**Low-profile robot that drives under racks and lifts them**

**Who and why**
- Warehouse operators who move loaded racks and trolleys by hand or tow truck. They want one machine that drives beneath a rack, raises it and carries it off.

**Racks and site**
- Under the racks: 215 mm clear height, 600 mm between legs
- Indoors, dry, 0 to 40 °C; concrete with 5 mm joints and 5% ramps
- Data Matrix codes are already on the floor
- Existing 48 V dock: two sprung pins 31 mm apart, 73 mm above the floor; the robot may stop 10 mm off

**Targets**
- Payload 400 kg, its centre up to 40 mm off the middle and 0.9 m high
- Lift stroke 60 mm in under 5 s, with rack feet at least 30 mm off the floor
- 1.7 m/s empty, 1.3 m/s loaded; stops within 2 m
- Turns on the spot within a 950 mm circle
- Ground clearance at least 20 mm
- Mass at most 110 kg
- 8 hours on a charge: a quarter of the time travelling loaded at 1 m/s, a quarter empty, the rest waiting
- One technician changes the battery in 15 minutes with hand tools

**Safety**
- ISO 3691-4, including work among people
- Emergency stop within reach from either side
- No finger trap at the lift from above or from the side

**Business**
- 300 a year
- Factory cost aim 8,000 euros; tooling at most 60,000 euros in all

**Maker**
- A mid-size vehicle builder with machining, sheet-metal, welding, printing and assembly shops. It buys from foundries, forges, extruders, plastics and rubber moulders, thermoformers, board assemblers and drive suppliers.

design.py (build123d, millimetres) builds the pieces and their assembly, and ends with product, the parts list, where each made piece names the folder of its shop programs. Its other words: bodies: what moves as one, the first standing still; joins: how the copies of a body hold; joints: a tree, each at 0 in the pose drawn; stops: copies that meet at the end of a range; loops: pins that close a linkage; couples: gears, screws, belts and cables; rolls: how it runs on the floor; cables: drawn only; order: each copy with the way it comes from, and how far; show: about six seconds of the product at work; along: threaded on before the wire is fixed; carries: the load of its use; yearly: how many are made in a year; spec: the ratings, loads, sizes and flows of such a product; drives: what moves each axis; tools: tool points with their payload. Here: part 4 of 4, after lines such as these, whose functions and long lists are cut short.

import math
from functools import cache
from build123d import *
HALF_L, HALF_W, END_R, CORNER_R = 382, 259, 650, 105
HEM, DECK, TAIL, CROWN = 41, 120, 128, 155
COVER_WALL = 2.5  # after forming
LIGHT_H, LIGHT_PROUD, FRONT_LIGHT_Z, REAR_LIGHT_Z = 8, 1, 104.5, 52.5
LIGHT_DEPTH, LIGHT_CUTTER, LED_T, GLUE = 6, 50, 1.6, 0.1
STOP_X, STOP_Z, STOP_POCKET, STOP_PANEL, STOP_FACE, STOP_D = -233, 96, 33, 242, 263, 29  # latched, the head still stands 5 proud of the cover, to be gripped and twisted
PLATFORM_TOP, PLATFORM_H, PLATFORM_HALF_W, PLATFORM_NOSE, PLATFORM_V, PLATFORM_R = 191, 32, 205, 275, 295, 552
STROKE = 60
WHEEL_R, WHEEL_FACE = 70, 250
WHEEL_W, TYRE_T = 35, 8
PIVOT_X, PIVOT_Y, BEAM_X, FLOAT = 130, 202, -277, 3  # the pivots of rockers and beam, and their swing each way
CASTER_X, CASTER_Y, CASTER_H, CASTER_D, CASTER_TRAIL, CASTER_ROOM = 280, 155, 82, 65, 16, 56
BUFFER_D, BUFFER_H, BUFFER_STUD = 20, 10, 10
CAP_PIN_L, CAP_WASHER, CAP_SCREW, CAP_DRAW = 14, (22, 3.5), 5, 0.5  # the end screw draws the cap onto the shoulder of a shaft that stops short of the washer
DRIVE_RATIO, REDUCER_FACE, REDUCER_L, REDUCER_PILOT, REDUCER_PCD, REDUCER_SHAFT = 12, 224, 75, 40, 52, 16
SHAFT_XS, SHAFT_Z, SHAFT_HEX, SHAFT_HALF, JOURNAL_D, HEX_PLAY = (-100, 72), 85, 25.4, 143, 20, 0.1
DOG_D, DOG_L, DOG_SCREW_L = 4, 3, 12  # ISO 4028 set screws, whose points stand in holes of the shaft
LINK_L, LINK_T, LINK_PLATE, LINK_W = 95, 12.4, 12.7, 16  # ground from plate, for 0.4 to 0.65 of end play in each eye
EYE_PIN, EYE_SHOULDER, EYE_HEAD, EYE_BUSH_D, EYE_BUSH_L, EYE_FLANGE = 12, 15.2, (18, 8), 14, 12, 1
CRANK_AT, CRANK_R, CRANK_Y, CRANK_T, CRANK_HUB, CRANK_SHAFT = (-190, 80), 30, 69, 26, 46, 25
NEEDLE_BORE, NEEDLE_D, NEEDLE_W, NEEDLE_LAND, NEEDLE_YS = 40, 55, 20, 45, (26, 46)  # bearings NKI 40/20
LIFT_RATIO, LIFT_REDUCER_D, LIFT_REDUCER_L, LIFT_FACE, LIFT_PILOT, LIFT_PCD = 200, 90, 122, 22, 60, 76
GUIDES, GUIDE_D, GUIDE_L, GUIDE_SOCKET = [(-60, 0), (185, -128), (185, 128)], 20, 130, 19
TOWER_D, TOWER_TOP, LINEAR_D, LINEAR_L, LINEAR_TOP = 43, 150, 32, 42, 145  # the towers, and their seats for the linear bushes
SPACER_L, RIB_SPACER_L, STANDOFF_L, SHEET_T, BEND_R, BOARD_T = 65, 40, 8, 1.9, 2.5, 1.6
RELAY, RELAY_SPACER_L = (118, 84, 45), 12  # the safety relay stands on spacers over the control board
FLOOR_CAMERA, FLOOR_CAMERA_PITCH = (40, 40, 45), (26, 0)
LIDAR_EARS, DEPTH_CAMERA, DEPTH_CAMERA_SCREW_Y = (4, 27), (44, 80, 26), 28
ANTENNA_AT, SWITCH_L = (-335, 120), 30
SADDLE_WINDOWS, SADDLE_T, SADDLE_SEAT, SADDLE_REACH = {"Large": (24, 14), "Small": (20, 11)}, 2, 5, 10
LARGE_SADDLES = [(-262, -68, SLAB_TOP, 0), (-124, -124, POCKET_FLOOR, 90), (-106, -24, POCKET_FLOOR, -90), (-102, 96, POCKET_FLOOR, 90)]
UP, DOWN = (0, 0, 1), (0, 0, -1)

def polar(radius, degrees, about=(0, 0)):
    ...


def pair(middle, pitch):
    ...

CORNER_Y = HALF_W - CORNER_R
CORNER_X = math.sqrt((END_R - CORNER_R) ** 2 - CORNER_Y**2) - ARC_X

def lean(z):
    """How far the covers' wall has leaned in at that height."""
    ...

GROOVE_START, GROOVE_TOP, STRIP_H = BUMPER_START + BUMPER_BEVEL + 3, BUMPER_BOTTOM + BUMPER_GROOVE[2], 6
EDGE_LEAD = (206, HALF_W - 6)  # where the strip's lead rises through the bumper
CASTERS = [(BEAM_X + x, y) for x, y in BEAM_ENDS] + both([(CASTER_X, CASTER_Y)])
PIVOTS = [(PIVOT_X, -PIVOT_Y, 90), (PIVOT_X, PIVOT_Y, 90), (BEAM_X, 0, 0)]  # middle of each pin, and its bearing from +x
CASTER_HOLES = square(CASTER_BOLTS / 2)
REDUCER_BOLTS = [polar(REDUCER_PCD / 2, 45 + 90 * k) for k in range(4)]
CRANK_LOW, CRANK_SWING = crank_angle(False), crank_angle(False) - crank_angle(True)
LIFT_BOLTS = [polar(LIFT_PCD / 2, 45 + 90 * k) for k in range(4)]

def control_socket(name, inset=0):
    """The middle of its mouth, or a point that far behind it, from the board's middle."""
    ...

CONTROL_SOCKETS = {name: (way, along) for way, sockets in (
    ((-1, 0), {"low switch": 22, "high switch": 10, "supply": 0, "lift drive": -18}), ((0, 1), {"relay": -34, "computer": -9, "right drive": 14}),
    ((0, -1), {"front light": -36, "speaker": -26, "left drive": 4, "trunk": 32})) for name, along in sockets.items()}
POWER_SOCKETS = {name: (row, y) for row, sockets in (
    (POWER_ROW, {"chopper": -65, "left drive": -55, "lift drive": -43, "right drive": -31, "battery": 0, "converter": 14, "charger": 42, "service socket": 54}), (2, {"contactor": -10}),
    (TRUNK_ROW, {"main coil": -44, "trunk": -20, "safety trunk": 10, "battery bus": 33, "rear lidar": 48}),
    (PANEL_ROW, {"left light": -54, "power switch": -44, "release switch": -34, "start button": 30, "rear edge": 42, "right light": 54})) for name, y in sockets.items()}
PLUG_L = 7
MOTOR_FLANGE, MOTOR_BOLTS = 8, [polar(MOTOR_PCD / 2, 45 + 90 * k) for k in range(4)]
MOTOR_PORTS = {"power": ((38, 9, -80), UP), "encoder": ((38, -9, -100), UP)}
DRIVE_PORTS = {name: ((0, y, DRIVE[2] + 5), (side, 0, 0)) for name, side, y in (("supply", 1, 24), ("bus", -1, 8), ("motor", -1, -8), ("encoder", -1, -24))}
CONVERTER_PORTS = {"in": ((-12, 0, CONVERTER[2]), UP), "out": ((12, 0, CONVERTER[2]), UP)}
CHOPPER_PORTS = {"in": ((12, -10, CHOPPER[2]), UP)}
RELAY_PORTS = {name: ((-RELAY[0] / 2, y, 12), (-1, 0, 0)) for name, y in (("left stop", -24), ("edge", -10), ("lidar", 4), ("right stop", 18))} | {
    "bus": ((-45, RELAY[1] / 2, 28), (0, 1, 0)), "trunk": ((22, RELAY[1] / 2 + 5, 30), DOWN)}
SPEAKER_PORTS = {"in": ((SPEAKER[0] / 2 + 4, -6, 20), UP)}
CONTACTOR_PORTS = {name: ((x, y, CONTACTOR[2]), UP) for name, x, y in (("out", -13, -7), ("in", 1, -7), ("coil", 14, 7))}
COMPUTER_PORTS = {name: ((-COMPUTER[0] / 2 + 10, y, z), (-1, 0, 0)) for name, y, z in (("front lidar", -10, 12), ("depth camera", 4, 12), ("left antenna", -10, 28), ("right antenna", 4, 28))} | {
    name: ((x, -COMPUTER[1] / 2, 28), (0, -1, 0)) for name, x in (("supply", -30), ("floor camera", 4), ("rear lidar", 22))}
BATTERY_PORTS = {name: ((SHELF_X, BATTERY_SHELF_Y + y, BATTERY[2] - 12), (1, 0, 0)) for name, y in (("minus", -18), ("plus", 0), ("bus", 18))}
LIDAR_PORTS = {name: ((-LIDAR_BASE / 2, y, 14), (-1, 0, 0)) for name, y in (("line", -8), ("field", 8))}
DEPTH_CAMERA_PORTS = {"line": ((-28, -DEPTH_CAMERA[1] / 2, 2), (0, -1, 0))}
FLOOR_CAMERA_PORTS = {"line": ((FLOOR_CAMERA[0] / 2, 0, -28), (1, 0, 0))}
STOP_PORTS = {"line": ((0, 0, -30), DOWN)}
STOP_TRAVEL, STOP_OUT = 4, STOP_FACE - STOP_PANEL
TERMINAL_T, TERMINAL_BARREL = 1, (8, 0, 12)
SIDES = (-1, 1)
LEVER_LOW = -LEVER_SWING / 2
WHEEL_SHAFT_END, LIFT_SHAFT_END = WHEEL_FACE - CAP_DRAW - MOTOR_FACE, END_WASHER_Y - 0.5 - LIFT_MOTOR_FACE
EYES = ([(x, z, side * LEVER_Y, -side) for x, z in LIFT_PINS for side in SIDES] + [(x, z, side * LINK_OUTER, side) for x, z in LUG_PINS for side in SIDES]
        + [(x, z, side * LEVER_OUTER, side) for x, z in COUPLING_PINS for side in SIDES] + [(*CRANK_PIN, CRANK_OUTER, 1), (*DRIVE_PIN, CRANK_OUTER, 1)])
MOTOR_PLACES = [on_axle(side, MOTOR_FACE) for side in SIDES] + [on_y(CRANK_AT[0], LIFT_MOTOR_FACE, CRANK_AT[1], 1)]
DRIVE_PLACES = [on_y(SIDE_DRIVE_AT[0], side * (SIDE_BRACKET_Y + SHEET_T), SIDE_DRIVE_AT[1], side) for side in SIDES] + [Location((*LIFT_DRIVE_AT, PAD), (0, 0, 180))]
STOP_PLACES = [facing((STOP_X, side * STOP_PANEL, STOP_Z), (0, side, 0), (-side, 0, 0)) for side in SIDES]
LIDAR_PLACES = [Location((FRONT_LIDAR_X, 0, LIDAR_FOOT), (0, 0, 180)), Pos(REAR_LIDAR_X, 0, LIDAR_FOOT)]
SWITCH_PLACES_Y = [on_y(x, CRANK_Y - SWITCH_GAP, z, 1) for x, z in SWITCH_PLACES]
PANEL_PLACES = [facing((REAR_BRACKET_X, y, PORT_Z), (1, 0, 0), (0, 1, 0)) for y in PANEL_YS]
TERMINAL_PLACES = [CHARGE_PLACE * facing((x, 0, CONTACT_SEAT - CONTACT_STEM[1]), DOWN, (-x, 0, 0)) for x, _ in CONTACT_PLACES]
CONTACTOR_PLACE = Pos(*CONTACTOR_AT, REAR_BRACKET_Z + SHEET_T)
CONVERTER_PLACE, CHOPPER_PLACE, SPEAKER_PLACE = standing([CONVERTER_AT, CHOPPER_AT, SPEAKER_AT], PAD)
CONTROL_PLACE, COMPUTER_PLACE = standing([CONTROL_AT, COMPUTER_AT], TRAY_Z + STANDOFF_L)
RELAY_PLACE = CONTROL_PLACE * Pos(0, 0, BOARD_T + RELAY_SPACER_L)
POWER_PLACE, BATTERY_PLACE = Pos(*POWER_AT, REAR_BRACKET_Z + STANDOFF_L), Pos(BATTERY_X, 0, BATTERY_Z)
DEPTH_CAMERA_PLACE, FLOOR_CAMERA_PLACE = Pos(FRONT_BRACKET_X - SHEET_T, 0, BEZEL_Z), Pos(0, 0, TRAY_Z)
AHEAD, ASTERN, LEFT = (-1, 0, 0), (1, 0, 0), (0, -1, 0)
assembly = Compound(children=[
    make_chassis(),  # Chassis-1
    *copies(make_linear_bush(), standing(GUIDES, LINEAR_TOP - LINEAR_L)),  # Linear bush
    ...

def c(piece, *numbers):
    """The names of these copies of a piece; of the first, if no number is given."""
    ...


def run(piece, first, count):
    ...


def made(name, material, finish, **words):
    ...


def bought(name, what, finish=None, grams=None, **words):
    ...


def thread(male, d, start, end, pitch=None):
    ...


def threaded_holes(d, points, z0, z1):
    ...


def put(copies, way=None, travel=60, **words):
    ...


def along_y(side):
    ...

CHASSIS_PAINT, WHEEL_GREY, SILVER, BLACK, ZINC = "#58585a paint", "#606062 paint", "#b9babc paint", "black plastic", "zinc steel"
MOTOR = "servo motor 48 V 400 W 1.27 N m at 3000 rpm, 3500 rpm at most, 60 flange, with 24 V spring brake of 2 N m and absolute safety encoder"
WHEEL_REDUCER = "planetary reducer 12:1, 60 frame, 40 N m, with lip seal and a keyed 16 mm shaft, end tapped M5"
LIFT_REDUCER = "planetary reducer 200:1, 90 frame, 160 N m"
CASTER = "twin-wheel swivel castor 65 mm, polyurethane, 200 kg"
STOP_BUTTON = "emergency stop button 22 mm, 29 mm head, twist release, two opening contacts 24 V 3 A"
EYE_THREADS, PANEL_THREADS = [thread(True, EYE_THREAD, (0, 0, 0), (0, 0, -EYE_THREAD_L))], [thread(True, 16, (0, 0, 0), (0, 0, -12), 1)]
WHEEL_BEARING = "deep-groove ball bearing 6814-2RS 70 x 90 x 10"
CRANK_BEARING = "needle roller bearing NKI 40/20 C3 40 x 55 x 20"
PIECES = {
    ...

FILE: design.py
    **made("Camera bezel", "PA12", "#38383a plastic"), **made("Camera window", "acrylic", "#141416 plastic"), **made("Stop pocket", "PA12", "#8c8d90 plastic"),
    **made("Floor window", "acrylic", "clear"),
    **bought("Servo motor", MOTOR, "black paint", 1450), **bought("Servo rotor", MOTOR, "steel", 450),
    **bought("Wheel reducer", WHEEL_REDUCER, "aluminium", 720, threads=threaded_holes(5, MOTOR_BOLTS, 0, 12) + threaded_holes(5, REDUCER_BOLTS, REDUCER_L, REDUCER_L - 12)),
    **bought("Wheel reducer sun", WHEEL_REDUCER, "steel", 90), **bought("Wheel reducer output", WHEEL_REDUCER, "steel", 240, threads=threaded_holes(CAP_SCREW, [(0, 0)], WHEEL_SHAFT_END, WHEEL_SHAFT_END - 11)),
    **bought("Lift reducer", LIFT_REDUCER, "blackened steel", 2900, threads=threaded_holes(5, MOTOR_BOLTS, 0, 12) + threaded_holes(6, LIFT_BOLTS, LIFT_REDUCER_L, LIFT_REDUCER_L - 12)),
    **bought("Lift reducer sun", LIFT_REDUCER, "steel", 90), **bought("Lift reducer output", LIFT_REDUCER, "steel", 1500, threads=threaded_holes(10, [(0, 0)], LIFT_SHAFT_END, LIFT_SHAFT_END - 22)),
    **bought("Caster plate", CASTER, ZINC, 240, threads=threaded_holes(6, CASTER_HOLES, CASTER_H, CASTER_H - 8)),
    **bought("Caster fork", CASTER, ZINC, 210), **bought("Caster wheels", CASTER, "#505052 plastic", 340),
    **bought("Wheel bearing inner", WHEEL_BEARING, "steel", 50), **bought("Wheel bearing outer", WHEEL_BEARING, "steel", 85),
    **bought("Crank bearing inner", CRANK_BEARING, "steel", 50), **bought("Crank bearing outer", CRANK_BEARING, "steel", 90),
    **bought("Crank washer", "large washer ISO 7093 10.5 x 30 x 2.5", ZINC, 12),
    **bought("Cush bush", "rubber bush 6 x 10 x 10 for pin couplings, NBR 80 Shore A", "black rubber", 0.7, material="rubber NBR"),
    **bought("Cap washer", "countersunk end washer 22 x 3.5 for M5", "blackened steel", 9),
    **bought("Lever set screw", "dog-point set screw ISO 4028 M6 x 12", "blackened steel", 1.6, threads=[thread(True, 6, (0, 0, 0), (0, 0, DOG_L - DOG_SCREW_L))]),
    **bought("Circlip", "circlip DIN 471 70 x 2.5", "blackened steel", 20, material="spring steel", flexible=True),
    **bought("Tower circlip", "circlip DIN 472 32 x 1.2", "blackened steel", 2, material="spring steel", flexible=True),
    **bought("Pivot bush", "flanged plain bush 20 x 23 x 16.5, bronze and PTFE", "bronze", 15), **bought("Eye bush", "flanged plain bush 12 x 14 x 12, bronze and PTFE", "bronze", 5),
    **bought("Eye washer", "support washer DIN 988 12 x 18 x 1.2", "steel", 1),
    **bought("Guide rod", "hardened ground shaft 20 h6 x 130, end tapped M8", "chrome", 300, threads=[thread(False, 8, (0, 0, 0), (0, 0, -16))]),
    **bought("Long shoulder screw", "shoulder screw ISO 7379 12 x 25 M10, hardened and ground", "blackened steel", 45, threads=EYE_THREADS),
    **bought("Strip sleeve", "spacer sleeve 4.3 x 6 x 2.5", ZINC, 0.3), **bought("Ring terminal", "ring terminal M4 for 2.5 mm2, bent 90 degrees", "tin", 1, material="copper"),
    **bought("Strap pad", "self-adhesive EPDM foam tape 16 x 4.5", "black rubber", 2, material="foam"),
    **bought("Lidar seal", "self-adhesive EPDM foam ring 38 x 50 x 9", "black rubber", 1, material="foam"),
    **{k: v for size, (w, h) in SADDLE_WINDOWS.items() for k, v in bought(f"{size} saddle", f"screw-down cable saddle {w} x {h} with a snap-shut bail", "white plastic", 2, material="PA6").items()},
    **bought("Grommet", "open grommet for a 28 mm hole in 2 mm sheet", "black rubber", 2, material="rubber"),
    **bought("Buffer", "rubber buffer 20 x 10 on an M6 stud", "black rubber", 10, threads=[thread(True, 6, (0, 0, 0), (0, 0, -BUFFER_STUD))]),
    **bought("Spacer", "hexagon spacer M5 x 65, male and female", ZINC, 27, threads=[thread(True, 5, (0, 0, 0), (0, 0, -8)), thread(False, 5, (0, 0, SPACER_L), (0, 0, SPACER_L - 12))]),
    **bought("Rib spacer", "hexagon spacer M5 x 40, male and female", ZINC, 17, threads=[thread(True, 5, (0, 0, 0), (0, 0, -8)), thread(False, 5, (0, 0, RIB_SPACER_L), (0, 0, RIB_SPACER_L - 12))]),
    **bought("Battery", "LiFePO4 battery 48 V 16 Ah with 60 A fuse, protection circuit, thermistors, CAN monitor and folding handle", "#27406e paint", 7200),
    **bought("Servo drive", "safety servo drive 48 V 15 A, 45 A peak, CANopen Safety, two-channel safe torque off and safe stop 1 with monitored ramp, safely limited speed, safe brake output with its own supply", "#30343a paint", 230),
    **bought("Converter", "DC/DC converter 48 V to 24 V 150 W, common negative", "aluminium", 110),
    **bought("Safety relay", "programmable safety controller 24 V 4 W, PL e, 45 x 84 x 118, CANopen Safety, 8k2 edge inputs, pulse-tested 2 A outputs, contactor monitoring", "yellow plastic", 320),
    **bought("Relay spacer", "hexagon spacer M3 x 12, male and female", "nickel", 3,
             threads=[thread(True, 3, (0, 0, 0), (0, 0, -6)), thread(False, 3, (0, 0, RELAY_SPACER_L), (0, 0, RELAY_SPACER_L - 7))]),
    **bought("Brake chopper", "brake chopper for a 48 V bus, with its 3.3 ohm resistor: on at 57 V, 1.5 kJ a stop, thermal cut-out", "aluminium", 190),
    **bought("Contactor", "DC contactor 60 V 50 A, 100 A for a minute, 24 V coil, with mirror contact", BLACK, 130), **bought("Speaker", "voice alarm speaker with amplifier 24 V 3 W", BLACK, 45),
    **bought("Computer", "fanless navigation computer 24 V 15 W with dual-band radio and inertial sensor", "#202226 paint", 480),
    **bought("Antenna", "adhesive dual-band antenna", BLACK, 2), **bought("Lidar", "2D lidar 24 V 3 W, 25 m, Ethernet, with four field-select inputs and two field outputs", "#141416 plastic", 150),
    **bought("Depth camera", "depth camera 5 V 3 W, USB", "#202226 paint", 130, threads=[thread(False, 4, (0, y, 0), (-8, y, 0)) for y in (-DEPTH_CAMERA_SCREW_Y, DEPTH_CAMERA_SCREW_Y)]),
    **bought("Floor camera", "Data Matrix code camera 24 V 4 W with ring light", "#202226 paint", 140, threads=threaded_holes(4, pair((0, 0), FLOOR_CAMERA_PITCH), 0, -8)),
    **bought("Edge sensor", "safety edge contact strip 24 V with 8k2 end resistor", "yellow plastic", 35, material="rubber"),
    **bought("Front LED strip", "LED strip 24 V 7 W, green", "white plastic", 18), **bought("Rear LED strip", "LED strip 24 V 2 W, green", "white plastic", 5),
    **bought("Stop barrel", STOP_BUTTON, "#28282a plastic", 12, threads=[thread(True, 22, (0, 0, 0), (0, 0, -12), 1)]), **bought("Stop head", STOP_BUTTON, "#d02020 plastic", 8),
    **bought("Stop contacts", STOP_BUTTON, BLACK, 25, threads=[thread(False, 22, (0, 0, -2), (0, 0, -13), 1)]),
    **bought("Lift switch", "inductive proximity sensor M8 x 1, 24 V, 2 mm", "nickel", 12, threads=[thread(True, 8, (0, 0, 0), (0, 0, -SWITCH_L), 1)]),
    **bought("Lift switch nut", "ISO4035 M8x1"),
    **bought("Power switch", "latching push switch 16 mm, 60 V 0.5 A", "stainless steel", 14, threads=PANEL_THREADS),
    **bought("Start button", "momentary push button 16 mm, 24 V 2 A", "stainless steel", 14, threads=PANEL_THREADS),
    **bought("Release switch", "momentary push button 16 mm with a red ring, 24 V 2 A", "stainless steel", 14, threads=PANEL_THREADS),
    **bought("Service socket", "keyed two-pole charging socket 16 mm, 60 V 10 A", "nickel", 12, threads=PANEL_THREADS),
    **bought("Panel switch nut", "panel nut M16 x 1", "nickel", 2, threads=[thread(False, 16, (0, 0, 0), (0, 0, 3), 1)]),
    # Screws are set with threadlocker; those that touch a plastic have a nylon patch instead
    **{name: {"bought": size} for size, names in {
        "ISO2338 6x14": ["Chassis dowel", "Cap pin"], "ISO2338 6x12": ["Platform dowel"], "STANDOFF M3x8": ["Standoff"], "CLINCH M4": ["Clinch nut M4"], "CLINCH M5": ["Clinch nut M5"],
        "ISO4762 M3x8": ["Board screw"], "ISO4762 M4x8": ["Ear screw", "Camera screw", "Terminal screw"], "ISO4762 M4x10": ["Unit screw", "Switch bracket screw", "Charging block screw"],
        "ISO4762 M4x12": ["Platform screw"], "ISO4762 M5x10": ["Bracket screw"], "ISO4762 M5x12": ["Strap screw"], "ISO4762 M5x16": ["Motor screw", "Reducer screw", "Stop bracket screw"],
        "ISO4762 M6x14": ["Caster screw"], "ISO4762 M6x50": ["Lift reducer screw"], "ISO4762 M6x25": ["Block screw"], "ISO4762 M8x25": ["Toe screw"], "ISO4762 M8x30": ["Pivot screw"],
        "ISO7380 M4x8": ["Skirt screw"], "ISO7380 M4x12": ["Strip screw"], "ISO7380 M5x8": ["Saddle screw"], "ISO7380 M5x10": ["Tray screw", "Cover screw"], "ISO7380 M5x16": ["Sill screw"],
        "ISO4762 M10x20": ["Crank screw"], "ISO10642 M5x14": ["Hub screw"], "ISO10642 M8x20": ["Guide screw"], "ISO4026 M6x8": ["Spindle set screw"]}.items() for name in names},
}

BODIES, JOINS, JOINTS, STOPS, LOOPS, COUPLES, DRIVES = {"chassis": c("Chassis")}, [], [], [], [], [], []


def joint(name, on, copies, at, axis=(0, 1, 0), kind="hinge", **words):
    BODIES[name] = copies
    JOINTS.append({"name": name, "type": kind, "on": on, "moves": name, "at": list(at), "axis": list(axis), **words})


def joined(firsts, seconds, how):
    JOINS.extend([a, b, how] for a, b in zip(firsts, seconds * len(firsts) if len(seconds) == 1 else seconds))


def caster(n, on):
    """Caster n swivels on that body; adds the copies that are fast to it, and gives the steps that fit it."""
    (x, y), name = CASTERS[n - 1], ("front left", "front right", "rear left", "rear right")[n - 1]
    joint(f"{name} swivel", on, c("Caster fork", n), (x, y, CASTER_H - 12), UP)
    joint(f"{name} caster", f"{name} swivel", c("Caster wheels", n), (x + CASTER_TRAIL, y, CASTER_D / 2))
    screws = run("Caster screw", 4 * n - 3, 4)
    BODIES[on] += c("Caster plate", n) + screws
    return [put(c("Caster plate", n) + c("Caster fork", n) + c("Caster wheels", n), DOWN), put(screws, UP)]


def gearmotor(n, name, reducer, number, on, output, ratio):
    """Motor n on its reducer: adds the rotor's joint and gearing, and gives the group that joins them."""
    housing, sun, carrier = (c(reducer + part, number) for part in ("", " sun", " output"))
    place, screws = MOTOR_PLACES[n - 1], run("Motor screw", 4 * n - 3, 4)
    behind = tuple(round(-v) for v in place.z_axis.direction)
    BODIES[on] += c("Servo motor", n) + housing + screws
    BODIES[output] += carrier
    joint(f"{name} rotor", on, c("Servo rotor", n) + sun, tuple(place.position))
    COUPLES.append({"follows": f"{name} rotor", "drive": output, "ratio": ratio, "between": sun + carrier, "unit": True})
    return {"group": f"{name} gearmotor", "steps": [put(housing + sun + carrier), put(c("Servo motor", n) + c("Servo rotor", n), behind), put(screws, behind, 130)]}


def floating(name, piece, n, axis, buffers):
    """A rocker or the beam on pivot pin n; gives the steps that bush it, and the one that pins it."""
    x, y, _ = PIVOTS[n - 1]
    bushes = run("Pivot bush", 2 * n - 1, 2)
    joint(name, "chassis", c(piece) + bushes, (x, y, WHEEL_R), axis, range=[-FLOAT, FLOAT], holds_by="load")
    joined(bushes, c(piece), "press")  # all plain bushes are sold oversize for their H7 bores, and drawn at the bore's size
    STOPS.extend({"joint": name, "at": at, "between": c(piece) + c("Buffer", k)} for at, k in buffers)
    return [put(c(piece)), put(bushes[:1], [-v for v in axis]), put(bushes[1:], axis)], put(c("Pivot pin", n), axis, 90)


def rocker(n, side, name):
    """One side's rocker with its wheel, drive and caster, built aside and bolted down."""
    body, wheel, piece, out, inward = f"{name} rocker", f"{name} wheel", f"{name.title()} rocker", along_y(side), along_y(-side)
    bushed, pinned = floating(body, piece, n, (0, 1, 0), ((-FLOAT, n), (FLOAT, n + 2)))
    inners, outers = run("Wheel bearing inner", 2 * n - 1, 2), run("Wheel bearing outer", 2 * n - 1, 2)
    reducer_screws, pins, cushions = run("Reducer screw", 4 * n - 3, 4), run("Cap pin", 6 * n - 5, 6), run("Cush bush", 6 * n - 5, 6)
    BODIES[body] += c("Spindle", n) + c("Spindle set screw", n) + c("Circlip", n) + inners + reducer_screws
    joint(wheel, body, c("Wheel hub", n) + c("Tyre", n) + c("Hub cap", n) + outers + cushions + pins + c("Cap washer", n) + c("Hub screw", n), (0, side * (WHEEL_FACE - WHEEL_W / 2), WHEEL_R))
    joined(c("Spindle", n), c(piece), "press")
    joined(inners, c("Spindle", n), "press")  # a push fit between collar and circlip, so that the wheel pulls off
    joined(outers + cushions, c("Wheel hub", n), "press")
    joined(pins, c("Hub cap", n), "press")
    joined(c("Tyre", n), c("Wheel hub", n), "overmould")
    joined(c("Circlip", n), c("Spindle", n), "snap")
    DRIVES.append({"joint": wheel, "by": c("Servo motor", n) + c("Servo rotor", n), "rated": 14, "peak": 43, "speed": 1555, "brake": True})
    return [gearmotor(n, name, "Wheel reducer", n, body, wheel, DRIVE_RATIO),
            {"group": wheel, "steps": [put(c("Wheel hub", n)), put(c("Tyre", n), out), put([inners[0], outers[0]], inward), put([inners[1], outers[1]], out), put(cushions, out)]},
            {"group": f"{name} cap", "steps": [put(c("Hub cap", n)), put(pins, out)]},
            {"group": body, "steps": [*bushed, put(c("Spindle", n), out), put(c("Spindle set screw", n), UP), put([f"@{name} gearmotor"], inward, 110), put(reducer_screws, out),
                                      put([f"@{wheel}"], out), put(c("Circlip", n), out), put([f"@{name} cap"], out), put(c("Cap washer", n), out), put(c("Hub screw", n), out),
                                      *caster(n + 2, body), pinned]},
            put([f"@{body}"], UP, 160), put(run("Pivot screw", 2 * n - 1, 2), UP)]


def beam():
    bushed, pinned = floating("caster beam", "Caster beam", 3, (1, 0, 0), ((FLOAT, 5), (-FLOAT, 6)))
    return [{"group": "caster beam", "steps": [*bushed, *caster(1, "caster beam"), *caster(2, "caster beam"), pinned]}, put(["@caster beam"], UP, 160), put(c("Pivot screw", 5, 6), UP)]


def eye_at(n):
    x, z, y, way = EYES[n - 1]
    return [x, y + way * (EYE_FLANGE + LINK_T / 2), z]


def eye_way(n, sign=1):
    return along_y(sign * EYES[n - 1][3])


def eye_screws(*eyes, travel=60):
    """Each washer is slid onto its shoulder screw, and goes in with it."""
    steps = []
    for n in eyes:
        screw = c("Long shoulder screw", n - 12) if n > 12 else c("Shoulder screw", n)
        steps += [{"group": f"eye screw {n}", "steps": [put(screw), put(c("Eye washer", n), eye_way(n, -1), 45)]}, put([f"@eye screw {n}"], eye_way(n), travel)]
    return steps


def link(name, piece, on, eye, other, far_eye, extra):
    """A link that swings on one eye and closes a loop at another; gives the group that bushes it."""
    bushes = [k for k in (eye, far_eye) if k not in range(5, 9)]
    joint(name, on, piece + c("Eye bush", *bushes) + c("Eye washer", *bushes) + extra, eye_at(eye))
    LOOPS.append({"between": [name, other], "at": eye_at(far_eye), "axis": [0, 1, 0]})
    joined(c("Eye bush", *bushes), piece, "press")
    return {"group": name, "steps": [put(piece), put(c("Eye bush", *bushes), eye_way(eye, -1))]}


def lift_drive():
    inners, outers, held = c("Crank bearing inner", 1, 2), c("Crank bearing outer", 1, 2), c("Crank washer") + c("Crank screw")
    joint("lift crank", "chassis", c("Crank") + inners + held + c("Long shoulder screw", 1), (CRANK_AT[0], NEEDLE_YS[1], CRANK_AT[1]), range=[0, round(CRANK_SWING, 1)])
    joined(outers, c("Reducer bracket"), "press")
    joined(inners, c("Crank"), "press")  # needle bearings come apart: the inner rings are pressed on with the web on the anvil, and slide in with the crank
    DRIVES.append({"joint": "lift crank", "by": c("Servo motor", 3) + c("Servo rotor", 3), "rated": 160, "peak": 210, "speed": 45, "brake": True})
    return [gearmotor(3, "lift", "Lift reducer", 1, "chassis", "lift crank", LIFT_RATIO),
            {"group": "crank", "steps": [put(c("Crank")), put(inners[1:], LEFT), put(inners[:1], LEFT)]},
            {"group": "lift drive", "steps": [put(c("Reducer bracket")), put(outers[1:], LEFT), put(outers[:1], LEFT), put(["@lift gearmotor"], LEFT),
                                              put(run("Lift reducer screw", 1, 4), along_y(1)), put(["@crank"], along_y(1)), put(held[:1], along_y(1)), put(held[1:], along_y(1))]},
            put(["@lift drive"], UP, 130), put(run("Toe screw", 1, 4), UP)]


def cross_shaft(n, name):
    """A shaft with its levers, links and bearing blocks, built aside and lowered onto its dowels."""
    shaft, ends, body = c("Cross shaft", n), (2 * n - 1, 2 * n), f"{name} shaft"
    flat_u, flat_w = polar(1, LEVER_LOW)
    driven = c("Drive lever") + c("Lever set screw", 5) + c("Long shoulder screw", 2) if n == 1 else []
    on_shaft = c("Left lift lever", n) + c("Right lift lever", n) + c("Lever set screw", *ends) + c("Shoulder screw", *ends)
    joint(body, "chassis", shaft + on_shaft + c("Shoulder screw", *(k + 8 for k in ends)) + driven, (SHAFT_XS[n - 1], 0, SHAFT_Z), (0, -1, 0))
    groups, steps = [], [put(shaft)] + ([put(driven[:1], along_y(1), 100), put(driven[1:2], (flat_u, 0, flat_w), 15)] if driven else [])
    for k, side, hand in zip(ends, SIDES, ("left", "right")):
        bush, corner = c("Pivot bush", k + 6), f"{name} {hand}"
        joined(bush, c("Bearing block", k), "press")
        washered, screwed = eye_screws(k)
        groups += [link(f"{corner} link", c("Lift link", k), body, k, "lift", k + 4, c("Shoulder screw", k + 4)), washered,
                   {"group": f"{corner} block", "steps": [put(c("Bearing block", k)), put(bush, along_y(-side))]},
                   {"group": f"{corner} lever", "steps": [put(c(f"{hand.title()} lift lever", n)), put([f"@{corner} link"], eye_way(k)), screwed]}]
        steps += [put([f"@{corner} lever"], along_y(side)), put(c("Lever set screw", k), (-flat_u, 0, -flat_w), 15), put([f"@{corner} block"], along_y(side))]
    return [*groups, {"group": body, "steps": steps}, put([f"@{body}"], UP, 130), put(run("Block screw", 4 * n - 3, 4), UP)]


def rods():
    steps = []
    for name, piece, on, eye, other, far_eye in (("drive rod", c("Drive rod"), "lift crank", 13, "front shaft", 14), ("left coupling rod", c("Coupling rod", 1), "front shaft", 9, "rear shaft", 11),
                                                 ("right coupling rod", c("Coupling rod", 2), "front shaft", 10, "rear shaft", 12)):
        steps += [link(name, piece, on, eye, other, far_eye, []), put([f"@{name}"], UP), *eye_screws(eye, far_eye, travel=42)]
    return steps


def lift_frame():
    lugs, sockets, bushes, guides = run("Frame lug", 1, 4), run("Guide socket", 1, 3), run("Eye bush", 5, 4), run("Guide rod", 1, 3)
    skirts = c("Front skirt") + c("Rear skirt")
    joint("lift", "chassis", c("Lift frame") + lugs + sockets + bushes + run("Eye washer", 5, 4) + guides + run("Guide screw", 1, 3) + c("Platform dowel", 1, 2) + skirts + run("Skirt screw", 1, 8)
          + c("Platform") + run("Platform screw", 1, 6), (*GUIDES[0], LINEAR_TOP), UP, "slide", range=[0, STROKE])
    joined(lugs + sockets, c("Lift frame"), "weld")
    joined(bushes, lugs, "press")
    joined(c("Platform dowel", 1, 2), c("Lift frame"), "press")
    return [{"group": "lift frame", "steps": [put(c("Lift frame")), put(lugs + sockets, DOWN), put(bushes[::2], along_y(1), 25), put(bushes[1::2], along_y(-1), 25), put(guides, DOWN),
                                              put(run("Guide screw", 1, 3), UP), put(c("Platform dowel", 1, 2), UP)]},
            put(["@lift frame"], UP, 140), *eye_screws(5, 6, 7, 8, travel=35), put(skirts, UP, 90),
            put(c("Skirt screw", 1, 3, 5, 7), along_y(-1), 20), put(c("Skirt screw", 2, 4, 6, 8), along_y(1), 20)]


def saddles(first, count, way):
    """The steps that screw down these small saddles."""
    return [put(run("Small saddle", first, count), way, 30), put(run("Saddle screw", len(LARGE_SADDLES) + first, count), way, 30)]


def fittings():
    """What goes into the bare chassis."""
    dowels = run("Chassis dowel", 1, 10)
    joined(dowels, c("Chassis"), "press")
    joined(run("Tower circlip", 1, 3), c("Chassis"), "snap")
    joined(c("Edge sensor", 1, 2) + c("Floor window"), c("Bumper", 1, 2) + c("Chassis"), "glue")
    return [put(c("Chassis")), put(run("Linear bush", 1, 3) + dowels + run("Buffer", 1, 6) + run("Spacer", 1, 10) + c("Rib spacer", 1, 2), UP), put(run("Tower circlip", 1, 3), UP), put(c("Floor window"), UP),
            *({"group": f"bumper {n}", "steps": [put(c("Bumper", n)), put(c("Edge sensor", n), DOWN)]} for n in (1, 2)),
            put(["@bumper 1"], UP), put(["@bumper 2"], UP), put(run("Strip sleeve", 1, 16), UP), put(c("Clamp strip", 1, 2), UP), put(run("Strip screw", 1, 16), UP),
            put(c("Stop bracket", 1, 2), UP, 90), put(run("Stop bracket screw", 1, 4), UP, 90),
            put(run("Large saddle", 1, 4), UP), put(run("Saddle screw", 1, 4), UP), *saddles(1, 8, UP)]


def electrics():
    """What stands under the lift frame, and at both ends."""
    tail_inserts, panel_parts = run("Standoff", 9, 4) + run("Clinch nut M4", 3, 4) + c("Clinch nut M5", 11), c("Power switch") + c("Release switch") + c("Start button") + c("Service socket")
    joined(run("Standoff", 1, 8), c("Electronics tray"), "press")
    joined(tail_inserts, c("Rear bracket"), "press")
    joined(c("Clinch nut M4", 1, 2) + c("Clinch nut M5", 9, 10), c("Front bracket"), "press")
    joined(c("Lidar seal"), c("Lidar", 2), "glue")
    return [
        {"group": "lift switches", "steps": [put(c("Switch bracket")), put(c("Lift switch", 1, 2), along_y(1)), put(c("Lift switch nut", 1, 3), along_y(-1)), put(c("Lift switch nut", 2, 4), along_y(1))]},
        put(["@lift switches"], UP, 110), put(c("Switch bracket screw", 1, 2), UP, 100),
        {"group": "tray", "steps": [put(c("Electronics tray")), put(run("Standoff", 1, 8), DOWN), put(c("Grommet"), UP, 15), put(c("Floor camera"), DOWN), put(c("Camera screw", 3, 4), UP)]},
        put(["@tray"], UP, 110), put(run("Tray screw", 1, 4), UP), put(c("Control board") + c("Computer"), UP), put(run("Relay spacer", 1, 4), UP),
        put(c("Safety relay"), UP), put(run("Board screw", 1, 8), UP),
        {"group": "front sensors", "steps": [put(c("Front bracket")), put(c("Clinch nut M4", 1, 2), DOWN, 15), put(c("Clinch nut M5", 9, 10), AHEAD), put(c("Depth camera"), AHEAD),
                                             put(c("Camera screw", 1, 2), ASTERN), *saddles(14, 2, ASTERN), put(c("Lidar", 1), UP), put(c("Ear screw", 1, 2), UP)]},
        {"group": "charging block", "steps": [put(c("Charging block")), put(c("Charging contact", 1, 2), ASTERN), put(c("Ring terminal", 1, 2), AHEAD), put(c("Terminal screw", 1, 2), AHEAD)]},
        {"group": "tail", "steps": [put(c("Rear bracket")), put(tail_inserts, DOWN, 15), put(["@charging block"], ASTERN), put(c("Charging block screw", 1, 2), AHEAD),
                                    put(panel_parts, ASTERN), put(run("Panel switch nut", 1, 4), AHEAD), put(c("Power board"), UP), put(run("Board screw", 9, 4), UP, 20),
                                    put(c("Contactor"), UP), put(c("Ear screw", 5, 6), UP), put(c("Lidar", 2), UP), put(c("Ear screw", 3, 4), UP), put(c("Lidar seal"), UP),
                                    put(c("Spacer", 11), UP), *saddles(9, 1, UP)]},
        put(["@front sensors"], UP, 90), put(["@tail"], UP, 120), put(c("Bracket screw", 1, 2, 7, 8, 9, 10), UP, 110),
        put(c("Battery tray"), UP, 130), put(c("Servo drive", 3) + c("Converter") + c("Brake chopper") + c("Speaker"), UP, 120), put(run("Unit screw", 1, 8), UP, 120)]


def flanks():
    """What would stand in the way of the lift frame's screws."""
    steps = []
    for n, (side, name) in enumerate(zip(SIDES, ("Left side bracket", "Right side bracket")), 1):
        nuts, wells, saddle_nuts = run("Clinch nut M4", 5 + 2 * n, 2), run("Clinch nut M5", 2 * n - 1, 2), run("Clinch nut M5", 2 * n + 3, 2)
        joined(nuts + wells + saddle_nuts, c(name), "press")
        steps += [put(c("Sill", n), along_y(side)), put(c("Wheel guard", n), UP, 120), put(c("Sill screw", n, n + 2), UP),
                  {"group": name.lower(), "steps": [put(c(name)), put(nuts, along_y(-side)), put(wells, DOWN, 15), put(saddle_nuts, along_y(side), 15), *saddles(8 + 2 * n, 2, along_y(-side))]},
                  put([f"@{name.lower()}"], UP, 120), put(c("Bracket screw", n + 2, n + 4), UP, 110), put(c("Servo drive", n), along_y(side)), put(run("Ear screw", 5 + 2 * n, 2), along_y(side))]
    return steps


def battery():
    """It goes in as it is changed: through the lift frame's window, with only the platform off."""
    joined(c("Strap pad", 1, 2), c("Battery strap", 1, 2), "glue")
    return [put(c("Battery"), UP, 150), *({"group": f"strap {n}", "steps": [put(c("Battery strap", n)), put(c("Strap pad", n), DOWN, 20)]} for n in (1, 2)),
            put(["@strap 1"], UP, 150), put(["@strap 2"], UP, 150), put(run("Strap screw", 1, 4), UP, 150)]


def covers():
    joined(c("Front diffuser") + c("Camera bezel") + c("Name plate") + c("Antenna", 1, 2) + c("Stop pocket", 1, 2), c("Front cover"), "glue")
    joined(c("Rear diffuser", 1, 2), c("Rear cover"), "glue")
    joined(c("Front LED strip") + c("Rear LED strip", 1, 2) + c("Camera window"), c("Front diffuser") + c("Rear diffuser", 1, 2) + c("Camera bezel"), "glue")
    front = [put(c("Front cover")), put(c("Front diffuser"), AHEAD, 120), put(c("Front LED strip"), ASTERN, 20), put(c("Camera bezel"), ASTERN), put(c("Camera window"), ASTERN),
             put(c("Name plate"), UP), put(c("Antenna", 1, 2), DOWN)]
    rear = [put(c("Rear cover"))]
    for n, (side, name) in enumerate(zip(SIDES, ("left", "right")), 1):
        joint(f"{name} stop button", "chassis", c("Stop head", n), (STOP_X, side * STOP_PANEL, STOP_Z), along_y(side), "slide", range=[0, STOP_TRAVEL], holds_by=c("Stop head", n) + c("Stop barrel", n))
        front += [put(c("Stop pocket", n), along_y(-side)), put(c("Stop barrel", n) + c("Stop head", n), along_y(side)), put(c("Stop contacts", n), along_y(-side))]
        rear += [put(c("Rear diffuser", n), (1, side, 0)), put(c("Rear LED strip", n), (-1, -side, 0), 30)]
    return [{"group": "front cover", "steps": front}, {"group": "rear cover", "steps": rear}, put(["@front cover"], UP, 150), put(["@rear cover"], UP, 150),
            put(run("Cover screw", 1, 10), UP)]


# The harness is laid in its saddles before the battery tray goes in, and plugged as each unit is fitted
ORDER = (fittings() + rocker(1, -1, "left") + rocker(2, 1, "right") + beam() + lift_drive() + cross_shaft(1, "front") + cross_shaft(2, "rear") + rods()
         + electrics() + lift_frame() + flanks() + covers() + battery() + [put(c("Platform"), UP), put(run("Platform screw", 1, 6), UP)])

# ======== Cables. An end is a body, a point and the way out.


def port(place, ports, name, body="chassis"):
    at, way = ports[name]
    return body, Plane(place).from_local_coords(Vector(at) + Vector(way) * PLUG_L), Plane(place).from_local_coords(way) - place.position


def lead(at, way):
    return "chassis", Vector(at), Vector(way).normalized()


def control(name):
    """The wires end in their plug's crimps, just inside the socket's mouth."""
    return lead(CONTROL_PLACE.position + Vector(*control_socket(name, 3), BOARD_T + 3), CONTROL_SOCKETS[name][0])


def power(name, x=0, y=0):
    """x, y: where one pole lies from the socket's middle."""
    return lead(POWER_PLACE.position + Vector(*POWER_SOCKETS[name], BOARD_T) + Vector(x, y, 0), UP)

def drive(n, name):
    return port(DRIVE_PLACES[n], DRIVE_PORTS, name)


def motor(n, name):
    return port(MOTOR_PLACES[n], MOTOR_PORTS, name, ("left rocker", "right rocker", "chassis")[n])


def contactor(name):
    return port(CONTACTOR_PLACE, CONTACTOR_PORTS, name)


def pack(name):
    return port(BATTERY_PLACE, BATTERY_PORTS, name)


def lidar(n, name):
    return port(LIDAR_PLACES[n], LIDAR_PORTS, name)


def computer(name):
    return port(COMPUTER_PLACE, COMPUTER_PORTS, name)


def relay(name):
    return port(RELAY_PLACE, RELAY_PORTS, name)


def light(end, side):
    z = FRONT_LIGHT_Z if end < 0 else REAR_LIGHT_Z
    x, y = polar(CORNER_R - lean(z) - LIGHT_DEPTH - LED_T + GLUE, 45, (CORNER_X, CORNER_Y))
    return lead((end * x, side * y, z), (-end, -side, 0))


def edge(end):
    return lead((end * EDGE_LEAD[0], end * EDGE_LEAD[1], GROOVE_TOP), UP)


def antenna(side):
    return lead((ANTENNA_AT[0], side * ANTENNA_AT[1], DECK - COVER_WALL - 1), DOWN)


def terminal(n):
    return lead(Plane(TERMINAL_PLACES[n]).from_local_coords(TERMINAL_BARREL), AHEAD)


def behind(place, length):
    return lead(Plane(place).from_local_coords((0, 0, -length)), -place.z_axis.direction)


def cable(d, colour, start, end, corners):
    """Leaves each end straight, and rounds the corners at over three diameters. From a rocker, the second leg takes up its swing."""
    line = [start[1], *map(Vector, corners), end[1]]
    for k, (_, at, way) in ((1, start), (-2, end)):
        line[k] = at + way * way.dot(line[k] - at)
    ways = [(b - a).normalized() for a, b in zip(line, line[1:])]
    marks = [(start[0], line[0], ways[0])]
    for k, (corner, before, after) in enumerate(zip(line[1:], ways, ways[1:])):
        half, radius, body = math.radians(before.get_angle(after)) / 2, 3.2 * d, "chassis" if k else start[0]
        setback, bulge = radius * math.tan(half), radius / math.cos(half) - radius
        marks += [(body, corner - before * setback, before), (body, corner + (after - before).normalized() * bulge, (before + after).normalized()), (body, corner + after * setback, after)]
    marks.append((end[0], line[-1], ways[-1]))
    apart = [mark for mark, last in zip(marks[1:-1], marks) if min((mark[1] - last[1]).length, (mark[1] - line[-1]).length) > 0.9]
    return {"d": d, "finish": f"{colour} rubber", "through": [[body, [round(v, 2) for v in at], [round(v, 3) for v in way]] for body, at, way in (marks[0], *apart, marks[-1])]}


# The leads to the covers (lights, stop buttons, antennas) have 150 mm to spare, so that a cover lifts off before it is unplugged
# Runs lie in the screwed saddles and the cast channels under the battery, 7 mm or more from the skirt and 4 mm from the linkage's sweep.
# The battery is isolated from the chassis, which 1 MOhm on the power board bleeds of static charge.
# Rails
#   48 V: battery, 16 Ah, with a 60 A fuse inside the pack; 6 mm2 leads to the power board and the contactor.
#   48 V bus, 56 A at most: through the contactor, then a fuse for each drive: 25 A and 2.5 mm2 for each wheel, 10 A and 1 mm2 for the lift.
#     The wheels' drives limit their input to 25 A, which gives peak torque up to 1.5 m/s; at rated power each takes 10 A.
#     The brake chopper, on 15 A and 1.5 mm2, hangs on the drives' side of the contactor. At 57 V it takes what the pack refuses: 1 kW and 1.5 kJ, against 600 W and 560 J of a laden stop.
#   Charge: 16 A from the pads, or 4 A from the service socket, through Schottky diodes and a 20 A fuse. It needs no 24 V, and so wakes a flat pack;
#     pads and socket are dead otherwise. The dock switches on once it finds the 10 kOhm across the pads, and the control board measures its voltage.
#   24 V, 4 A: converter, behind a 5 A fuse and the transistor that the power switch turns on; the control board shares it out to computer, sensors, safety relay and lights.
#   3.3 V, 0.5 A: regulator on the control board. 5 V, 1 A: the computer's USB port, for the depth camera.
# Drivers and inputs
#   Motors 1, 2 and 3 (left, right, lift): servo drives 1, 2 and 3. Each power cable carries the phases and the 24 V brake; each encoder has its own cable.
#   Servo drives: commanded over CAN by the control board; the same cable brings 24 V for the logic, both channels of safe stop 1 (RUN) and of safe torque off, and the brake's supply.
#   Stop buttons, both edges and both lidars' fields: safety relay, on two channels each; those in the tail by the safety trunk.
#     The lidars are plain ones: where a site asks for certified scanners, the robot runs in a closed zone.
#   A stop: the relay drops RUN A and B, which run straight to the drives; the microcontroller only reads them. Each drive then ignores its set-point, runs its own ramp,
#     and watches it by the safety encoder: if the speed strays, it cuts its torque and drops its brake at once. After 2 s the relay cuts both pulse-tested channels
#     of safe torque off, the contactor's coil and the supply of all three brakes, which so close at rest. The contactor's mirror contact must show it open before a reset.
#   Limits, which the relay sets in the drives over CANopen Safety, by the lift drive's safe position:
#     platform down, 1.9 m/s and stops at 1.3 m/s2: 1.6 m with the reaction time, and 1.75 m if a ramp fails;
#     platform up, 1.5 m/s, starts at 0.3 and stops at 0.8 m/s2: 1.6 m, on a friction of 0.4 with the load 50 aside or 100 ahead; in reverse 0.3 m/s, and stops at 0.5 m/s2.
#   Fields: the relay picks one of six in both lidars by a two-of-four code on SET 1 to 4, and holds the wheels' safe speeds and directions to it: fast (1.8 m), middle, turning,
#     reverse, narrow between a rack's legs (0.3 m/s), and docking, with the rear field off (0.08 m/s, at which the edge stops the robot in 7 of the bumper's 9 mm).
#     A field's stop ends by itself 2 s after the field is clear; only buttons and edges latch.
#   Start button: resets the safety relay, and does nothing else. The control board then precharges the bus, and closes the contactor once it measures 90% on it.
#   Release switch: while it is held, and only with a stop button down, the safety relay feeds the wheels' brakes, for pushing by hand; the lift's stays shut.
#   Lift switches, lights, speaker, precharge relay and the battery's monitor: control board; those in the tail by the trunk and the power board.
#   Lidars, cameras and antennas: computer, which also powers them. No fan is fitted.
CABLES = [
    # Battery, contactor and charging
    cable(5.5, "red", pack("plus"), power("battery", 3.6), [(236, 50, 154), (236, 50, 92), (272, 14, 92)]),
    cable(5.5, "black", pack("minus"), power("battery", -3.6), [(242, 32, 154), (242, 32, 126), (242, 14, 108), (266, 14, 84)]),
    cable(3, "grey", pack("bus"), power("battery bus"), [(220, 68, 154), (240, 48, 154), (240, 48, 106), (262, 48, 84), (318, 48, 84)]),
    cable(5.5, "red", contactor("in"), power("contactor", y=3.6), [(296, -84, 112), (296, 8, 112)]),
    cable(5.5, "red", contactor("out"), power("contactor", y=-3.6), [(282, -84, 112), (282, -14, 112), (282, 0, 98), (296, 0, 84)]),
    cable(3, "grey", contactor("coil"), power("main coil"), [(310, -70, 106), (294, -54, 106), (318, -30, 106)]),
    cable(3.5, "red", terminal(0), power("charger", 3.6), [(334, -8, 72), (316, -8, 90), (316, 12, 90), (272, 56, 90)]),
    cable(3.5, "black", terminal(1), power("charger", -3.6), [(332, 8, 72), (322, 18, 72), (304, 18, 90), (266, 56, 90)]),
    cable(4, "black", behind(PANEL_PLACES[3], 18), power("service socket"), [(332, 66, 72), (318, 52, 72), (306, 52, 84), (284, 52, 84), (268, 68, 84)]),
    # Left, right and lift drive
    cable(6, "orange", motor(0, "power"), drive(0, "motor"), [(38, -172, 78), (64, -172, 52), (98, -172, 52), (98, -244, 52), (132, -244, 86)]),
    cable(4, "green", motor(0, "encoder"), drive(0, "encoder"),
          [(38, -64, 60), (38, -80, 44), (38, -126, 44), (38, -150, 68), (58, -170, 68), (90, -170, 68), (90, -186, 52), (90, -232, 52), (102, -244, 52), (172, -244, 52),
           (190, -244, 70)]),
    cable(7, "black", power("left drive"), drive(0, "supply"), [(268, -42, 78), (268, -76, 112), (268, -244, 118)]),
    cable(5, "violet", control("left drive"), drive(0, "bus"), [(30, -113, 123), (49, -113, 65), (49, -140, 65), (49, -177, 80), (86, -177, 49), (86, -244, 49), (86, -244, 102)]),
    cable(6, "orange", motor(1, "power"), drive(1, "motor"), [(38, 130, 60), (38, 142, 72), (38, 172, 72), (60, 172, 50), (98, 172, 50), (98, 244, 50), (150, 244, 102)]),
    cable(4, "green", motor(1, "encoder"), drive(1, "encoder"),
          [(38, 92, 78), (54, 108, 78), (34, 128, 78), (34, 178, 78), (64, 178, 48), (86, 178, 48), (86, 244, 48), (156, 244, 118)]),
    cable(7, "black", power("right drive"), drive(1, "supply"),
          [(268, -18, 104), (268, 2, 124), (296, 30, 124), (270, 56, 124), (270, 90, 124), (270, 116, 150), (270, 150, 116), (270, 244, 116), (224, 244, 70)]),
    cable(5, "violet", control("right drive"), drive(1, "bus"),
          [(40, -9, 123), (40, 20, 96), (40, 44, 96), (40, 123, 83), (40, 176, 83), (91, 176, 50), (91, 244, 50), (116, 244, 50), (191, 244, 86)]),
    cable(6, "orange", motor(2, "power"), drive(2, "motor"),
          [(-152, -162, 70), (-152, -136, 44), (-152, -100, 44), (-124, -72, 44), (-124, 16, 44), (-110, 30, 44), (-110, 128, 44), (-138, 128, 72), (-138, 162, 106),
           (-138, 194, 74)]),
    cable(4, "green", motor(2, "encoder"), drive(2, "encoder"),
          [(-152, -116, 88), (-130, -94, 88), (-130, -50, 44), (-130, 20, 44), (-114, 20, 60), (-100, 34, 60), (-100, 46, 48), (-100, 130, 48), (-128, 130, 48), (-128, 156, 74),
           (-128, 180, 74), (-158, 210, 74)]),
    cable(5, "black", power("lift drive"), drive(2, "supply"),
          [(268, -30, 104), (298, 0, 104), (278, 20, 104), (278, 40, 104), (278, 62, 126), (278, 120, 126), (262, 136, 126), (262, 200, 126), (-108, 200, 126), (-122, 186, 126),
           (-150, 186, 98), (-202, 186, 98), (-202, 162, 74)]),
    cable(5, "violet", control("lift drive"), drive(2, "bus"),
          [(-122, -74, 123), (-122, -56, 73), (-113, -56, 47), (-113, -36, 47), (-113, 21, 53), (-95, 79, 53), (-95, 105, 47), (-95, 125, 47), (-106, 136, 47), (-147, 136, 75),
           (-147, 178, 75)]),
    # Brake chopper
    cable(6, "black", power("chopper"), port(CHOPPER_PLACE, CHOPPER_PORTS, "in"),
          [(269, -51, 89), (269, -75, 89), (255, -146, 118), (255, -198, 118), (141, -199, 129), (-93, -200, 127)]),
    # 24 V and the trunk between the boards
    cable(4, "black", power("converter"), port(CONVERTER_PLACE, CONVERTER_PORTS, "in"),
          [(268, 28, 74), (268, 54, 100), (288, 54, 120), (288, 108, 120), (260, 136, 120), (260, 198, 120), (128, 198, 120), (116, 186, 120), (104, 186, 132), (92, 198, 132),
           (-42, 198, 132), (-54, 210, 132), (-98, 210, 88), (-118, 190, 88)]),
    cable(4, "black", port(CONVERTER_PLACE, CONVERTER_PORTS, "out"), control("supply"),
          [(-93, 190, 87), (-122, 190, 87), (-122, 142, 65), (-122, 121, 65), (-103, 121, 44), (-102, -56, 44), (-61, -56, 44), (-61, -56, 123)]),
    cable(5, "grey", control("trunk"), power("trunk"), [(58, -119, 123), (41, -92, 47), (65, -43, 47), (98, -43, 37), (241, -42, 37), (241, -6, 82), (318, -6, 82)]),
    cable(4, "grey", control("computer"), computer("supply"), [(17, -1, 123), (-4, -1, 146)]),
    # Stop circuit
    cable(5.5, "yellow", control("relay"), relay("bus"), [(-8, 11, 123), (-19, 11, 160)]),
    cable(6, "yellow", power("safety trunk"), relay("trunk"),
          [(318, 24, 82), (265, 24, 82), (234, 24, 36), (92, 24, 36), (45, 15, 80), (45, 5, 102), (54, -9, 128), (48, -9, 152)]),
    cable(3, "yellow", port(STOP_PLACES[0], STOP_PORTS, "line"), relay("left stop"),
          [(-233, -203, 96), (-233, -165, 112), (-161, -165, 112), (-121, -118, 47), (-121, -102, 47), (-121, -80, 144)]),
    cable(3, "yellow", port(STOP_PLACES[1], STOP_PORTS, "line"), relay("right stop"),
          [(-233, 127, 96), (-202, 127, 50), (-95, 127, 42), (-95, 83, 42), (-95, 53, 58), (-134, 8, 58), (-134, -26, 45), (-134, -38, 45), (-134, -38, 144)]),
    cable(2.5, "yellow", edge(-1), relay("edge"), [(-206, -253, 51), (-147, -221, 51), (-147, -159, 44), (-128, -118, 44), (-128, -107, 44), (-127, -106, 144), (-127, -66, 144)]),
    cable(2.5, "yellow", edge(1), power("rear edge"), [(206, 252, 44), (274, 252, 112), (274, 110, 112), (328, 56, 112)]),
    cable(4, "yellow", lidar(0, "field"), relay("lidar"),
          [(-290, -8, 108), (-290, 15, 99), (-318, 15, 84), (-318, -9, 74), (-309, -26, 74), (-309, -65, 74), (-309, -77, 53), (-237, -77, 53), (-237, -116, 47), (-170, -116, 47),
           (-135, -116, 66), (-135, -52, 66), (-135, -52, 144)]),
    cable(4, "yellow", lidar(1, "field"), power("rear lidar"), [(295, 8, 108), (318, 62, 108)]),
    # Sensors and antennas
    cable(4, "blue", lidar(0, "line"), computer("front lidar"),
          [(-284, 8, 108), (-284, -20, 108), (-314, -20, 78), (-314, -46, 78), (-314, -70, 54), (-238, -70, 54), (-226, -82, 54), (-208, -82, 36), (-172, -82, 36), (-144, -82, 64),
           (-128, -82, 48), (-104, -58, 48), (-104, 26, 48), (-60, 26, 92), (-60, 26, 130), (-38, 48, 130)]),
    cable(4, "blue", lidar(1, "line"), computer("rear lidar"), [(310, -8, 108), (295, -8, 120), (276, -22, 120), (236, -22, 38), (80, -23, 39), (43, -12, 87), (48, 0, 146)]),
    cable(3.5, "blue", port(DEPTH_CAMERA_PLACE, DEPTH_CAMERA_PORTS, "line"), computer("depth camera"),
          [(-352, -68, 66), (-334, -68, 48), (-242, -68, 48), (-220, -90, 48), (-208, -90, 36), (-170, -90, 36), (-144, -90, 62), (-108, -54, 62), (-108, -40, 48), (-108, 30, 48),
           (-58, 30, 98), (-58, 62, 130)]),
    cable(3.5, "blue", port(FLOOR_CAMERA_PLACE, FLOOR_CAMERA_PORTS, "line"), computer("floor camera"), [(39, 0, 82), (39, 0, 95), (30, 0, 133), (30, 0, 146)]),
    cable(1.8, "black", antenna(-1), computer("left antenna"),
          [(-336, -120, 96), (-336, -72, 48), (-244, -72, 48), (-238, -72, 42), (-232, -78, 42), (-140, -78, 42), (-130, -78, 52), (-98, -46, 52), (-98, -40, 46), (-98, 26, 46),
           (-48, 26, 96), (-48, 26, 124), (-48, 48, 146)]),
    cable(1.8, "black", antenna(1), computer("right antenna"),
          [(-336, 120, 80), (-314, 98, 80), (-314, -18, 80), (-314, -28, 70), (-314, -48, 70), (-314, -66, 52), (-306, -74, 52), (-248, -74, 52), (-240, -74, 44), (-222, -74, 44),
           (-218, -78, 44), (-144, -78, 44), (-128, -78, 60), (-96, -46, 60), (-96, -46, 44), (-96, 26, 44), (-46, 26, 94), (-46, 26, 126), (-46, 42, 126), (-46, 62, 146)]),
    cable(2.5, "grey", behind(SWITCH_PLACES_Y[0], SWITCH_L), control("low switch"), [(-84, -34, 123)]),
    cable(2.5, "grey", behind(SWITCH_PLACES_Y[1], SWITCH_L), control("high switch"), [(-128, -46, 74), (-128, -46, 123)]),
    # Lights, speaker and the rear panel's switches
    cable(2.5, "white", light(-1, -1), control("front light"),
          [(-314, -223, 104), (-248, -242, 48), (-221, -242, 48), (-144, -222, 48), (-144, -156, 48), (-125, -83, 45), (-79, -70, 45), (-79, -70, 108), (-26, -106, 121),
           (-10, -106, 123)]),
    cable(2.5, "white", light(1, -1), power("left light"), [(314, -214, 52), (346, -182, 52), (346, -96, 52), (328, -96, 70), (328, -40, 70)]),
    cable(2.5, "white", light(1, 1), power("right light"), [(314, 214, 52), (346, 182, 52), (346, 96, 52), (328, 96, 70), (328, 68, 70)]),
    cable(2.5, "grey", port(SPEAKER_PLACE, SPEAKER_PORTS, "in"), control("speaker"),
          [(-308, 83, 80), (-309, 28, 80), (-309, -1, 90), (-309, -22, 78), (-309, -77, 78), (-309, -77, 50), (-246, -77, 47), (-214, -101, 47), (-170, -101, 47), (-117, -80, 50),
           (-96, -80, 44), (-76, -80, 44), (-76, -80, 125), (-13, -105, 125), (0, -105, 123)]),
    cable(2, "grey", behind(PANEL_PLACES[0], 18), power("power switch"), [(328, -66, 72), (328, -52, 86), (328, -30, 64)]),
    cable(2, "grey", behind(PANEL_PLACES[1], 18), power("release switch"), [(338, -42, 72), (328, -32, 72), (328, -20, 72)]),
    cable(2, "grey", behind(PANEL_PLACES[2], 18), power("start button"), [(328, 44, 72)]),
]

product = {
    "name": "Low-profile under-rack lifting robot, 400 kg",
    "yearly": 300,
    "pieces": PIECES, "bodies": BODIES, "joins": JOINS, "joints": JOINTS, "stops": STOPS, "loops": LOOPS, "couples": COUPLES, "drives": DRIVES,
    "rolls": {"along": list(AHEAD), "wheels": [["left wheel", "Tyre-1"], ["right wheel", "Tyre-2"]]
              + [[f"{name} caster", f"Caster wheels-{n}"] for n, name in enumerate(("front left", "front right", "rear left", "rear right"), 1)]},
    "tools": [{"on": "Platform-1", "at": [0, 0, PLATFORM_TOP], "payload_kg": 400}],
    "carries": [{"on": ["Platform-1"], "newtons": 3925}],
    "cables": CABLES,
    "order": ORDER,
    "show": [{"move": {"left stop button": STOP_TRAVEL, "right stop button": STOP_TRAVEL}, "seconds": 0.2}, {"move": {"roll": 450}, "seconds": 1.5}, {"move": {"lift crank": round(CRANK_SWING, 1)}, "seconds": 1.8},
             {"light": True, "seconds": 0.3}, {"move": {"roll": 0}, "seconds": 1.5}, {"move": {"lift crank": 0}, "seconds": 1.4}],
    "spec": {"size": [778, 540, None], "grams": 98000, "volts": 48, "run_hours": 8,
             "work": [{"drive": "lift crank", "by": "motor", "out": "lift", "travel": STROKE, "newtons": 3925, "rated": 160000}]},
}
